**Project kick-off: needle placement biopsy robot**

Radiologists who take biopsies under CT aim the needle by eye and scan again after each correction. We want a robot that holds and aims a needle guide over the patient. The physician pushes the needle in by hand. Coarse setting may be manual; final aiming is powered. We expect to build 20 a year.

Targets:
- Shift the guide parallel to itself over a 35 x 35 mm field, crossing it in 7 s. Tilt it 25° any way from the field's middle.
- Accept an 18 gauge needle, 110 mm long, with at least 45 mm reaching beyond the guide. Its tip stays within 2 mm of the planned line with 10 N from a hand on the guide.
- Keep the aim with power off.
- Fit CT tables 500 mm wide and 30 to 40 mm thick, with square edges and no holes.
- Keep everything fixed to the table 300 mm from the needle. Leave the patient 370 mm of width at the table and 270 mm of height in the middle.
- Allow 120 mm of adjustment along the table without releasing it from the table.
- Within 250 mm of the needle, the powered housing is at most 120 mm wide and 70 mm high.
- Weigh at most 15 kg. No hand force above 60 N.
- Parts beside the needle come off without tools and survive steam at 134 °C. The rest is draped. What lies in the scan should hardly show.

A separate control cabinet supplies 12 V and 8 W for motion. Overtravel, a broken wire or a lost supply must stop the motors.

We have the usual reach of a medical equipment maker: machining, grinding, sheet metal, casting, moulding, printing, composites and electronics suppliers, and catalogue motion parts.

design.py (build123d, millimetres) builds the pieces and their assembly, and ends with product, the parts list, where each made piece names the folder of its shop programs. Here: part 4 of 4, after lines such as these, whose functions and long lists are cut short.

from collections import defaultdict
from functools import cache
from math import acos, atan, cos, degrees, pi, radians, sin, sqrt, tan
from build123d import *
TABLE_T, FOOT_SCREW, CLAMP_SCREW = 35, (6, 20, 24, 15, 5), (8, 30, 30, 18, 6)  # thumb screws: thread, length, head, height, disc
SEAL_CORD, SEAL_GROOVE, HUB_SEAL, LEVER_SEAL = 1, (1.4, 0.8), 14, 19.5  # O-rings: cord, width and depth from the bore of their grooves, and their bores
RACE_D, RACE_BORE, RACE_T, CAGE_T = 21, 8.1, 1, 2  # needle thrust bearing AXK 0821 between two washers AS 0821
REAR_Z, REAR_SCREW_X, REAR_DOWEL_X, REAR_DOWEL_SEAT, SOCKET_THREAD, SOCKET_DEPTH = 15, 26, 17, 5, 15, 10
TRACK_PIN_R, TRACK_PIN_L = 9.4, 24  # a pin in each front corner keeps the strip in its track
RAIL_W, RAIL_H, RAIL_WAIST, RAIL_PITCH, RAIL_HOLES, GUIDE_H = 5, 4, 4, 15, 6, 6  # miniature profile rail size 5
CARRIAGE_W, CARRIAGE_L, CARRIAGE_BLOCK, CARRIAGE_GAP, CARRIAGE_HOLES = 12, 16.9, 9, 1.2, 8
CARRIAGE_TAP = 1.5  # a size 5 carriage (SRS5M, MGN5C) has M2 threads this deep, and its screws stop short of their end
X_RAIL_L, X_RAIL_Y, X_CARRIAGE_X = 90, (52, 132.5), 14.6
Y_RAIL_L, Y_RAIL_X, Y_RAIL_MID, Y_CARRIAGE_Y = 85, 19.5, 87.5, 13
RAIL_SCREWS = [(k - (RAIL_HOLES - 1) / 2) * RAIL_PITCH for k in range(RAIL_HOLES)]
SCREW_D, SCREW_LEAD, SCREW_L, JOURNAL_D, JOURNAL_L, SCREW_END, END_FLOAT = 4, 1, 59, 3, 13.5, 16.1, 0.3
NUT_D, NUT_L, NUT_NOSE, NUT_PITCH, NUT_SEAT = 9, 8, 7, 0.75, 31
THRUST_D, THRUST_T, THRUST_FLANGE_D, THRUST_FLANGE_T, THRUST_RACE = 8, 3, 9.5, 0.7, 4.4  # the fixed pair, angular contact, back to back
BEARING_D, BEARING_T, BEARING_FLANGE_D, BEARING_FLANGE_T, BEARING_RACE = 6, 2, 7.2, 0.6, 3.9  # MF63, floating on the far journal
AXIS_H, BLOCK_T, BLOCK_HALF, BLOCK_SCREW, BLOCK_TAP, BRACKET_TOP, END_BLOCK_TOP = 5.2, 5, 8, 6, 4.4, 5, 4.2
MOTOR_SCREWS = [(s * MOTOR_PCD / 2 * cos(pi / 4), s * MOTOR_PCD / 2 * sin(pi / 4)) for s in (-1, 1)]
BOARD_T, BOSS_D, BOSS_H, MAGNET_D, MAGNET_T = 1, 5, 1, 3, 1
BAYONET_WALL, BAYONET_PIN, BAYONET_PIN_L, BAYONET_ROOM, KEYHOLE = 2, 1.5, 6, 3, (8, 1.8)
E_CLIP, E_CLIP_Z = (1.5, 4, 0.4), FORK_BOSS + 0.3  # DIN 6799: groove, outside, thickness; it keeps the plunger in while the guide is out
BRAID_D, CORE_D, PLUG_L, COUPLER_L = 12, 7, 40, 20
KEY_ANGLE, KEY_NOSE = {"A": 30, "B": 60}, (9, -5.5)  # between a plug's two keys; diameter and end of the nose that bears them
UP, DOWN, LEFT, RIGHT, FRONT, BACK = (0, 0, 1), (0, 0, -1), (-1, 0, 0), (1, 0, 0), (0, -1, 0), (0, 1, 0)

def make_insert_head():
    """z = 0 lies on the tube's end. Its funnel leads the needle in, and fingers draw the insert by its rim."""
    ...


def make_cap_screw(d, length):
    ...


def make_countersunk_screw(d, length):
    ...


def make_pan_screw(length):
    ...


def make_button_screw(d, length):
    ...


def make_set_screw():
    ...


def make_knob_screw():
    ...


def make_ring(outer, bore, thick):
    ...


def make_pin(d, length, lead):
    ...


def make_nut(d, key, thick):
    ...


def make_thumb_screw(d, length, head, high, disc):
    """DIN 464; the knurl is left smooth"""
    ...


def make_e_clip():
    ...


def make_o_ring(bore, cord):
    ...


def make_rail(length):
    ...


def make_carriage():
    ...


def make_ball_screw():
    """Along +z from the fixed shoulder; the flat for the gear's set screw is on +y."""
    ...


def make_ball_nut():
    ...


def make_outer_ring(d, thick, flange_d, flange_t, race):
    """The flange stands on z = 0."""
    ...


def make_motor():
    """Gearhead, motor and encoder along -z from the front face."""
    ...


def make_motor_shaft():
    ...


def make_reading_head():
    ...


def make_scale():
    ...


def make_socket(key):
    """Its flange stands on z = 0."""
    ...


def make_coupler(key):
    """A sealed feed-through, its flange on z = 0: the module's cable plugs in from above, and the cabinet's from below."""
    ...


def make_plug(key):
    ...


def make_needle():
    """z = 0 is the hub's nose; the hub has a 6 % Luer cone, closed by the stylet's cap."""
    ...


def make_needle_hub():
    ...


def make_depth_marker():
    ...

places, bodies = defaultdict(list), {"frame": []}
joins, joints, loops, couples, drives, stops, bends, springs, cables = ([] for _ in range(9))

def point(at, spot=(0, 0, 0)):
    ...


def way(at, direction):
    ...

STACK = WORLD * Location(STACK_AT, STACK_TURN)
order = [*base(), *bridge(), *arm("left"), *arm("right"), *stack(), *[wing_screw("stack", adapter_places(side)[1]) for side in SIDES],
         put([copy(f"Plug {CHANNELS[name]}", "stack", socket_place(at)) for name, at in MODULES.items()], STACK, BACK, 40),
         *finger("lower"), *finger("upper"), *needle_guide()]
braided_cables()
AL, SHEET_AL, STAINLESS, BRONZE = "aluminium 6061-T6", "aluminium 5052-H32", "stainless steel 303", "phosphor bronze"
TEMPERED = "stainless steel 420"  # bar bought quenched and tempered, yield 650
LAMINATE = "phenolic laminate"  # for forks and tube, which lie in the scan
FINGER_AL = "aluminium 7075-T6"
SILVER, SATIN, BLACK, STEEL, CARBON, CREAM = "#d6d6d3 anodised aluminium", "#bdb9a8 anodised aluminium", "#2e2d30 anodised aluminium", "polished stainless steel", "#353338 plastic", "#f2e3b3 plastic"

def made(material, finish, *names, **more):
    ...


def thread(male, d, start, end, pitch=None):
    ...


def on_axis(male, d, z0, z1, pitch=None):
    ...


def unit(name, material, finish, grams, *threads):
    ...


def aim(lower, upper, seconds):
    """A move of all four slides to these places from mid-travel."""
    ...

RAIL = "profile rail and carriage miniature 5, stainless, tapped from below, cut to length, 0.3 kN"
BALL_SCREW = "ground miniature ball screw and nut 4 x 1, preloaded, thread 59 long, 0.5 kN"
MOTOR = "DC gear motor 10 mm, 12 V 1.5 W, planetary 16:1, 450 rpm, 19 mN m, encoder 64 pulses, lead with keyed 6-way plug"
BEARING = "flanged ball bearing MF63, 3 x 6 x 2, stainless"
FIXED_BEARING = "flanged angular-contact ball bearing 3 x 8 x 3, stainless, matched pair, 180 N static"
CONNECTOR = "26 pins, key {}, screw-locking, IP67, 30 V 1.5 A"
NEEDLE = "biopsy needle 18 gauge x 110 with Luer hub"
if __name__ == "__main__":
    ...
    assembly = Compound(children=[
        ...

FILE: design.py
        *[at * make_insert_head() for at in places["Insert head"]],  # Insert head
        *[at * make_rail(X_RAIL_L) for at in places["X rail"]],  # X rail
        *[at * make_rail(Y_RAIL_L) for at in places["Y rail"]],  # Y rail
        *[at * make_carriage() for at in places["Carriage"]],  # Carriage
        *[at * make_ball_screw() for at in places["Ball screw"]],  # Ball screw
        *[at * make_ball_nut() for at in places["Ball nut"]],  # Ball nut
        *[at * make_outer_ring(THRUST_D, THRUST_T, THRUST_FLANGE_D, THRUST_FLANGE_T, THRUST_RACE) for at in places["Fixed bearing outer ring"]],  # Fixed bearing outer ring
        *[at * make_ring(THRUST_RACE, JOURNAL_D, THRUST_T) for at in places["Fixed bearing inner ring"]],  # Fixed bearing inner ring
        *[at * make_outer_ring(BEARING_D, BEARING_T, BEARING_FLANGE_D, BEARING_FLANGE_T, BEARING_RACE) for at in places["Bearing outer ring"]],  # Bearing outer ring
        *[at * make_ring(BEARING_RACE, JOURNAL_D, BEARING_T) for at in places["Bearing inner ring"]],  # Bearing inner ring
        *[at * make_ring(RACE_D, RACE_BORE, RACE_T) for at in places["Thrust washer"]],  # Thrust washer
        *[at * make_ring(RACE_D - 0.2, RACE_BORE, CAGE_T) for at in places["Thrust cage"]],  # Thrust cage
        *[at * make_motor() for at in places["Gear motor"]],  # Gear motor
        *[at * make_motor_shaft() for at in places["Motor shaft"]],  # Motor shaft
        *[at * make_o_ring(SCREW_D - 0.5, 1.5) for at in places["Buffer"]],  # Buffer
        *[at * make_o_ring(HUB_SEAL, SEAL_CORD) for at in places["Hub seal"]],  # Hub seal
        *[at * make_o_ring(LEVER_SEAL, SEAL_CORD) for at in places["Lever seal"]],  # Lever seal
        *[at * make_e_clip() for at in places["E-clip"]],  # E-clip
        *[at * make_reading_head() for at in places["Reading head"]],  # Reading head
        *[at * make_scale() for at in places["Tape scale"]],  # Tape scale
        *[at * make_pin(MAGNET_D, MAGNET_T, 0.15) for at in places["Magnet"]],  # Magnet
        *[at * make_socket("A") for at in places["Socket A"]],  # Socket A
        *[at * make_socket("B") for at in places["Socket B"]],  # Socket B
        *[at * make_coupler("A") for at in places["Coupler A"]],  # Coupler A
        *[at * make_coupler("B") for at in places["Coupler B"]],  # Coupler B
        *[at * make_nut(SOCKET_THREAD, 18, 2.5) for at in places["Socket nut"]],  # Socket nut
        *[at * make_plug("A") for at in places["Plug A"]],  # Plug A
        *[at * make_plug("B") for at in places["Plug B"]],  # Plug B
        *[at * make_needle() for at in places["Needle"]],  # Needle
        *[at * make_needle_hub() for at in places["Needle hub"]],  # Needle hub
        *[at * make_depth_marker() for at in places["Depth marker"]],  # Depth marker
        *[at * make_knob_screw() for at in places["Knob screw"]],  # Knob screw
        *[at * make_thumb_screw(*FOOT_SCREW) for at in places["Thumb screw"]],  # Thumb screw
        *[at * make_thumb_screw(*CLAMP_SCREW) for at in places["Clamp screw"]],  # Clamp screw
        *[at * make_pin(3, 10, 0.5) for at in places["Dowel 3x10"]],  # Dowel 3x10
        *[at * make_pin(3, TRACK_PIN_L, 0.5) for at in places["Dowel 3x24"]],  # Dowel 3x24
        *[at * make_pin(BAYONET_PIN, BAYONET_PIN_L, 0.15) for at in places["Bayonet pin"]],  # Bayonet pin
        *[at * make_ring(6, 2.7, 0.5) for at in places["Washer M2.5"]],  # Washer M2.5
        *[at * make_nut(2.5, 5, 1.25) for at in places["Lock nut"]],  # Lock nut
        *[at * make_set_screw() for at in places["Set screw"]],  # Set screw
        *[at * make_cap_screw(1.6, 5) for at in places["Screw M1.6x5"]],  # Screw M1.6x5
        *[at * make_cap_screw(1.6, 6) for at in places["Screw M1.6x6"]],  # Screw M1.6x6
        *[at * make_cap_screw(2, 5) for at in places["Screw M2x5"]],  # Screw M2x5
        *[at * make_cap_screw(2, 8) for at in places["Screw M2x8"]],  # Screw M2x8
        *[at * make_cap_screw(3, 6) for at in places["Screw M3x6"]],  # Screw M3x6
        *[at * make_cap_screw(4, 12) for at in places["Screw M4x12"]],  # Screw M4x12
        *[at * make_cap_screw(5, 14) for at in places["Screw M5x14"]],  # Screw M5x14
        *[at * make_cap_screw(5, 18) for at in places["Screw M5x18"]],  # Screw M5x18
        *[at * make_cap_screw(6, 20) for at in places["Screw M6x20"]],  # Screw M6x20
        *[at * make_cap_screw(8, 20) for at in places["Screw M8x20"]],  # Screw M8x20
        *[at * make_countersunk_screw(2, 6) for at in places["Countersunk screw M2x6"]],  # Countersunk screw M2x6
        *[at * make_countersunk_screw(3, 10) for at in places["Countersunk screw M3x10"]],  # Countersunk screw M3x10
        *[at * make_pan_screw(3) for at in places["Pan screw M2x3"]],  # Pan screw M2x3
        *[at * make_pan_screw(4) for at in places["Pan screw M2x4"]],  # Pan screw M2x4
        *[at * make_pan_screw(5) for at in places["Pan screw M2x5"]],  # Pan screw M2x5

        *[at * make_button_screw(2.5, 6) for at in places["Button screw M2.5x6"]],  # Button screw M2.5x6
        *[at * make_button_screw(4, 12) for at in places["Button screw M4x12"]],  # Button screw M4x12
    ])

    product = {
        "name": "Needle placement biopsy robot",
        "yearly": 20,
        "pieces": {
            **made("stainless steel 430", "brushed stainless steel", "Base plate"),
            **made(AL, BLACK, "Base rail", "Table claw", "Foot", "Arch", "Cross slide"),
            **made(FINGER_AL, "#353338 anodised aluminium", "Finger"),
            **made(SHEET_AL, BLACK, "Deck", "Socket panel"),
            **made("stainless steel 304", STEEL, "Drape clip"),
            **made(AL, SILVER, "Top plate", "Holder", "Lever ball", "Carrier", "Tray", "Ram", "Drive bracket", "End block", "Nut block", "Coupling block", "Wiring guard", "Lead clamp"),
            **made(SHEET_AL, SILVER, "Lid"),
            **made(AL, SATIN, "Adapter", "Link", "Side tab"),
            **made(STAINLESS, STEEL, "Wing screw", "Elbow disc", "Lever hub", "Pinion", "Bayonet stud", "Socket housing"),
            **made(TEMPERED, "#9a918b stainless steel", "Socket sleeve"),
            **made(TEMPERED, STEEL, "Link spigot", "Lever rod", "Ball stud", "Wedge bolt", "Wedge", "Taper spigot", "Clocking pin", "Bearing spacer"),
            **made("hardened shaft steel", "ground steel", "Push rod"),
            **made("tool steel O1", "ground steel", "Push shoe"),
            **made(BRONZE, "bronze", "Pressure cup", "Rod bush", "Taper bush", "Pin bush"),
            **made(BRONZE, "nickel", "Threaded bush", "Swivel collar"),  # bare where stainless steel turns in them
            **made("brass C360", "brass", "Fixed gear", "Loose gear"),
            **made("stainless spring steel 301", STEEL, "Gear spring", flexible=True),
            **made("stainless steel 304", STEEL, "Bayonet spring", "Return spring"),
            **made("titanium Ti-6Al-4V", STEEL, "Cup spring"),  # it lies in the scan
            **made("rubber EPDM", "black rubber", "Clamp pad"),
            **made("PET", "black plastic", "Lower window strip", "Upper window strip", flexible=True),
            **made("FR4", "green plastic", "Junction board", "Limit board"),
            **made(LAMINATE, CARBON, "Fork", "Friction ring"),
            **made(LAMINATE, "black plastic", "Guide tube"),
            **made("acetal (POM)", CARBON, "Cup screw", "Cup plunger"),  # a grade for steam sterilising
            **made("PPSU", CREAM, "Guide ball", "Needle insert"),
            **made("PPSU", "#f4a6b8 plastic", "Insert head"),  # pink for 18 gauge
            **{name: unit(RAIL, "stainless steel 420", "ground steel", grams, *[thread(False, 2, (x, 0, 0), (x, 0, RAIL_H)) for x in RAIL_SCREWS]) for name, grams in (("X rail", 12.5), ("Y rail", 12))},
            "Carriage": unit(RAIL, "stainless steel 420", "ground steel", 3.5, *[thread(False, 2, (0, y, GUIDE_H), (0, y, GUIDE_H - CARRIAGE_TAP)) for y in (-CARRIAGE_HOLES / 2, CARRIAGE_HOLES / 2)]),
            "Ball screw": unit(BALL_SCREW, "bearing steel", "bright steel", 6.5, on_axis(True, 2.5, -SCREW_END, -JOURNAL_L)),
            "Ball nut": unit(BALL_SCREW, "bearing steel", "grey steel", 4, on_axis(True, NUT_NOSE, 0, BLOCK_T, NUT_PITCH)),
            "Fixed bearing outer ring": unit(FIXED_BEARING, "stainless steel 420", "bright steel", 0.55),
            "Fixed bearing inner ring": unit(FIXED_BEARING, "stainless steel 420", "bright steel", 0.2),
            "Bearing outer ring": unit(BEARING, "stainless steel 420", "bright steel", 0.2),
            "Bearing inner ring": unit(BEARING, "stainless steel 420", "bright steel", 0.08),
            "Thrust washer": unit("thrust washer AS 0821, stainless, hardened", "stainless steel 420", "bright steel", 2),
            "Thrust cage": unit("needle thrust cage AXK 0821, stainless", "stainless steel 420", "grey steel", 2),
            "Gear motor": unit(MOTOR, "steel", "nickel", 17, *[thread(False, 1.6, (x, y, 0), (x, y, -2.5)) for x, y in MOTOR_SCREWS]),
            "Motor shaft": unit(MOTOR, "steel", "bright steel", 0.5),
            "Buffer": {"bought": "ORING 3.5x1.5"},  # stretched over the screw
            "Hub seal": {"bought": f"ORING {HUB_SEAL}x{SEAL_CORD}"},  # FKM, for grease and disinfectant
            "Lever seal": {"bought": f"ORING {LEVER_SEAL}x{SEAL_CORD}"},
            "E-clip": {"bought": f"DIN6799 {E_CLIP[0]}", "material": "PEEK", "finish": CARBON},  # cut to order, as it lies in the scan
            "Reading head": unit("absolute optical linear encoder reading head, SSI on RS-422 pairs, 10 um, 5 V, lead with keyed 7-way plug", "aluminium", "#24407a plastic", 1.5),
            "Tape scale": unit("self-adhesive absolute steel tape scale, 46 long", "stainless steel 304", "gold", 0.35),
            "Magnet": {"bought": "MAGNET 3x1"},
            **{f"Socket {key}": unit("circular panel socket M15 x 1, " + CONNECTOR.format(key), "brass", "nickel", 9, on_axis(True, SOCKET_THREAD, 0, -6, 1), on_axis(False, 12, 4, -3, 1)) for key in KEY_ANGLE},
            **{f"Coupler {key}": unit("circular feed-through coupler M15 x 1, a socket on each side, " + CONNECTOR.format(key), "brass", "nickel", 18,
                                      on_axis(True, SOCKET_THREAD, 0, -COUPLER_L, 1), on_axis(False, 12, 4, -3, 1), on_axis(False, 12, -COUPLER_L, 7 - COUPLER_L, 1)) for key in KEY_ANGLE},
            "Socket nut": unit("panel nut M15 x 1", "brass", "nickel", 2, on_axis(False, SOCKET_THREAD, 0, 2.5, 1)),
            **{f"Plug {key}": unit("circular cable plug with collet strain relief, " + CONNECTOR.format(key), "brass", "nickel", 24, on_axis(True, 12, 4, -2.5, 1)) for key in KEY_ANGLE},
            "Needle": unit(NEEDLE, "stainless steel 304", "stainless steel", 0.8),
            "Needle hub": unit(NEEDLE, "PC", "clear", 1.5),
            "Depth marker": unit("needle depth marker, 18 gauge", "silicone", "#f4a6b8 rubber", 0.3),
            "Knob screw": unit("fluted knob screw M6 x 22, knob 15 across", "steel", "black plastic", 8, on_axis(True, 6, 0, -22)),
            "Thumb screw": unit("knurled thumb screw DIN 464 M6 x 20 with brass tip", "stainless steel 303", "stainless steel", 31, on_axis(True, 6, 0, -FOOT_SCREW[1])),
            "Clamp screw": unit("knurled thumb screw M8 x 30 with nylon tip", "stainless steel 303", "stainless steel", 63, on_axis(True, 8, 0, -CLAMP_SCREW[1])),
            **{f"Dowel {size}": {"bought": f"ISO2338 {size}", "finish": "stainless steel"} for size in ("3x10", "3x24")},
            "Bayonet pin": unit("slotted spring pin ISO 8752 1.5 x 6, stainless", "stainless spring steel 301", "stainless steel", 0.06),
            "Washer M2.5": {"bought": "ISO7089 M2.5"},
            "Lock nut": {"bought": "ISO4035 M2.5"},
            "Set screw": {"bought": "ISO4026 M1.6x2"},
            **{f"Screw {size}": {"bought": f"ISO4762 {size}", "finish": "stainless steel"} for size in ("M1.6x5", "M1.6x6", "M2x5", "M2x8", "M3x6", "M4x12", "M5x14", "M5x18", "M6x20")},
            "Screw M8x20": {"bought": "ISO4762 M8x20", "finish": "blackened steel"},
            **{f"Countersunk screw {size}": {"bought": f"ISO10642 {size}", "finish": "stainless steel"} for size in ("M2x6", "M3x10")},
            **{f"Pan screw {size}": {"bought": f"ISO7045 {size}", "finish": "stainless steel"} for size in ("M2x3", "M2x4", "M2x5")},
            "Button screw M2.5x6": unit("button-head screw M2.5 x 6, PEEK", "PEEK", CARBON, 0.06, on_axis(True, 2.5, 0, -6)),
            "Button screw M4x12": {"bought": "ISO7380 M4x12", "finish": "blackened steel"},
        },
        "bodies": bodies,
        "joins": joins,
        "joints": joints,
        "loops": loops,
        "couples": couples,
        "stops": stops,
        "bends": bends,
        "springs": springs,
        "drives": drives,
        "tools": [{"on": "Guide tube-1", "at": list(point(places["Guide tube"][0])), "payload_kg": 1}],
        "carries": [{"on": ["Guide tube-1"], "newtons": 10}],
        # The controller is a cabinet of its own: fused medical supply, four axis drivers with current limits, and a safety card whose stop button cuts the 12 V and shorts the motors.
        # The scales are absolute: the card knows all four places at power-up, with no homing run, and stops the drives where the guide would tilt past 30 degrees.
        # The cabinet's two cables plug into the couplers on the bridge from below. From there a cable of 13 twisted pairs runs to each module's rear socket, keyed A for the lower and B for the upper at every joint.
        # 12 V, 0.5 A peak a motor: one axis driver and one screened pair for each motor, passed through the power trunk (5-way plug) and the junction board to its 6-way plug.
        # 5 V, 0.35 A a module, on one pair: two motor encoders, two reading heads (7-way plugs), two limit boards (3-way plugs) and the line driver.
        # Signals (20-way plug): eight RS-422 pairs, each ended in 120 ohms. Four carry the motor encoders from the junction board's line driver, and four clock and data of the scales.
        # One limit line an axis is pulled up in the cabinet, and held low by its limit board while the slide is clear: a tripped switch, a broken core and a lost supply all stop the drive. There is no brake or fan.
        # One core earths the tray through a screw of the junction board, and its twin is spare; the core's screen joins both plug shells. Core, braid and sleeves are listed apart
        "cables": cables,
        "stands": False,
        "mounted": ["Base plate-1", *[f"Clamp screw-{k + 1}" for k in range(len(places["Clamp screw"]))]],  # the table top is gripped between them
        "order": order,
        "show": [aim((0, 0), (0, 0), 0.9), aim((12, 18), (12, 18), 1.2), aim((-12, 14), (3, 4), 1.3), aim((12, -4), (2, 10), 1.1),
                 {"move": {"depth marker": 50}, "seconds": 0.5}, {"move": {"needle feed": -50}, "seconds": 1}],
        "spec": {"grams": 12000,  # an estimate: 8 kg for modules, arms and bridge, and 4 kg for the base plate
                 "volts": 12, "watts": 8,
                 "loads": [{"on": "Guide tube-1", "newtons": 10, "way": list(way(STACK, RIGHT))}]},
    }
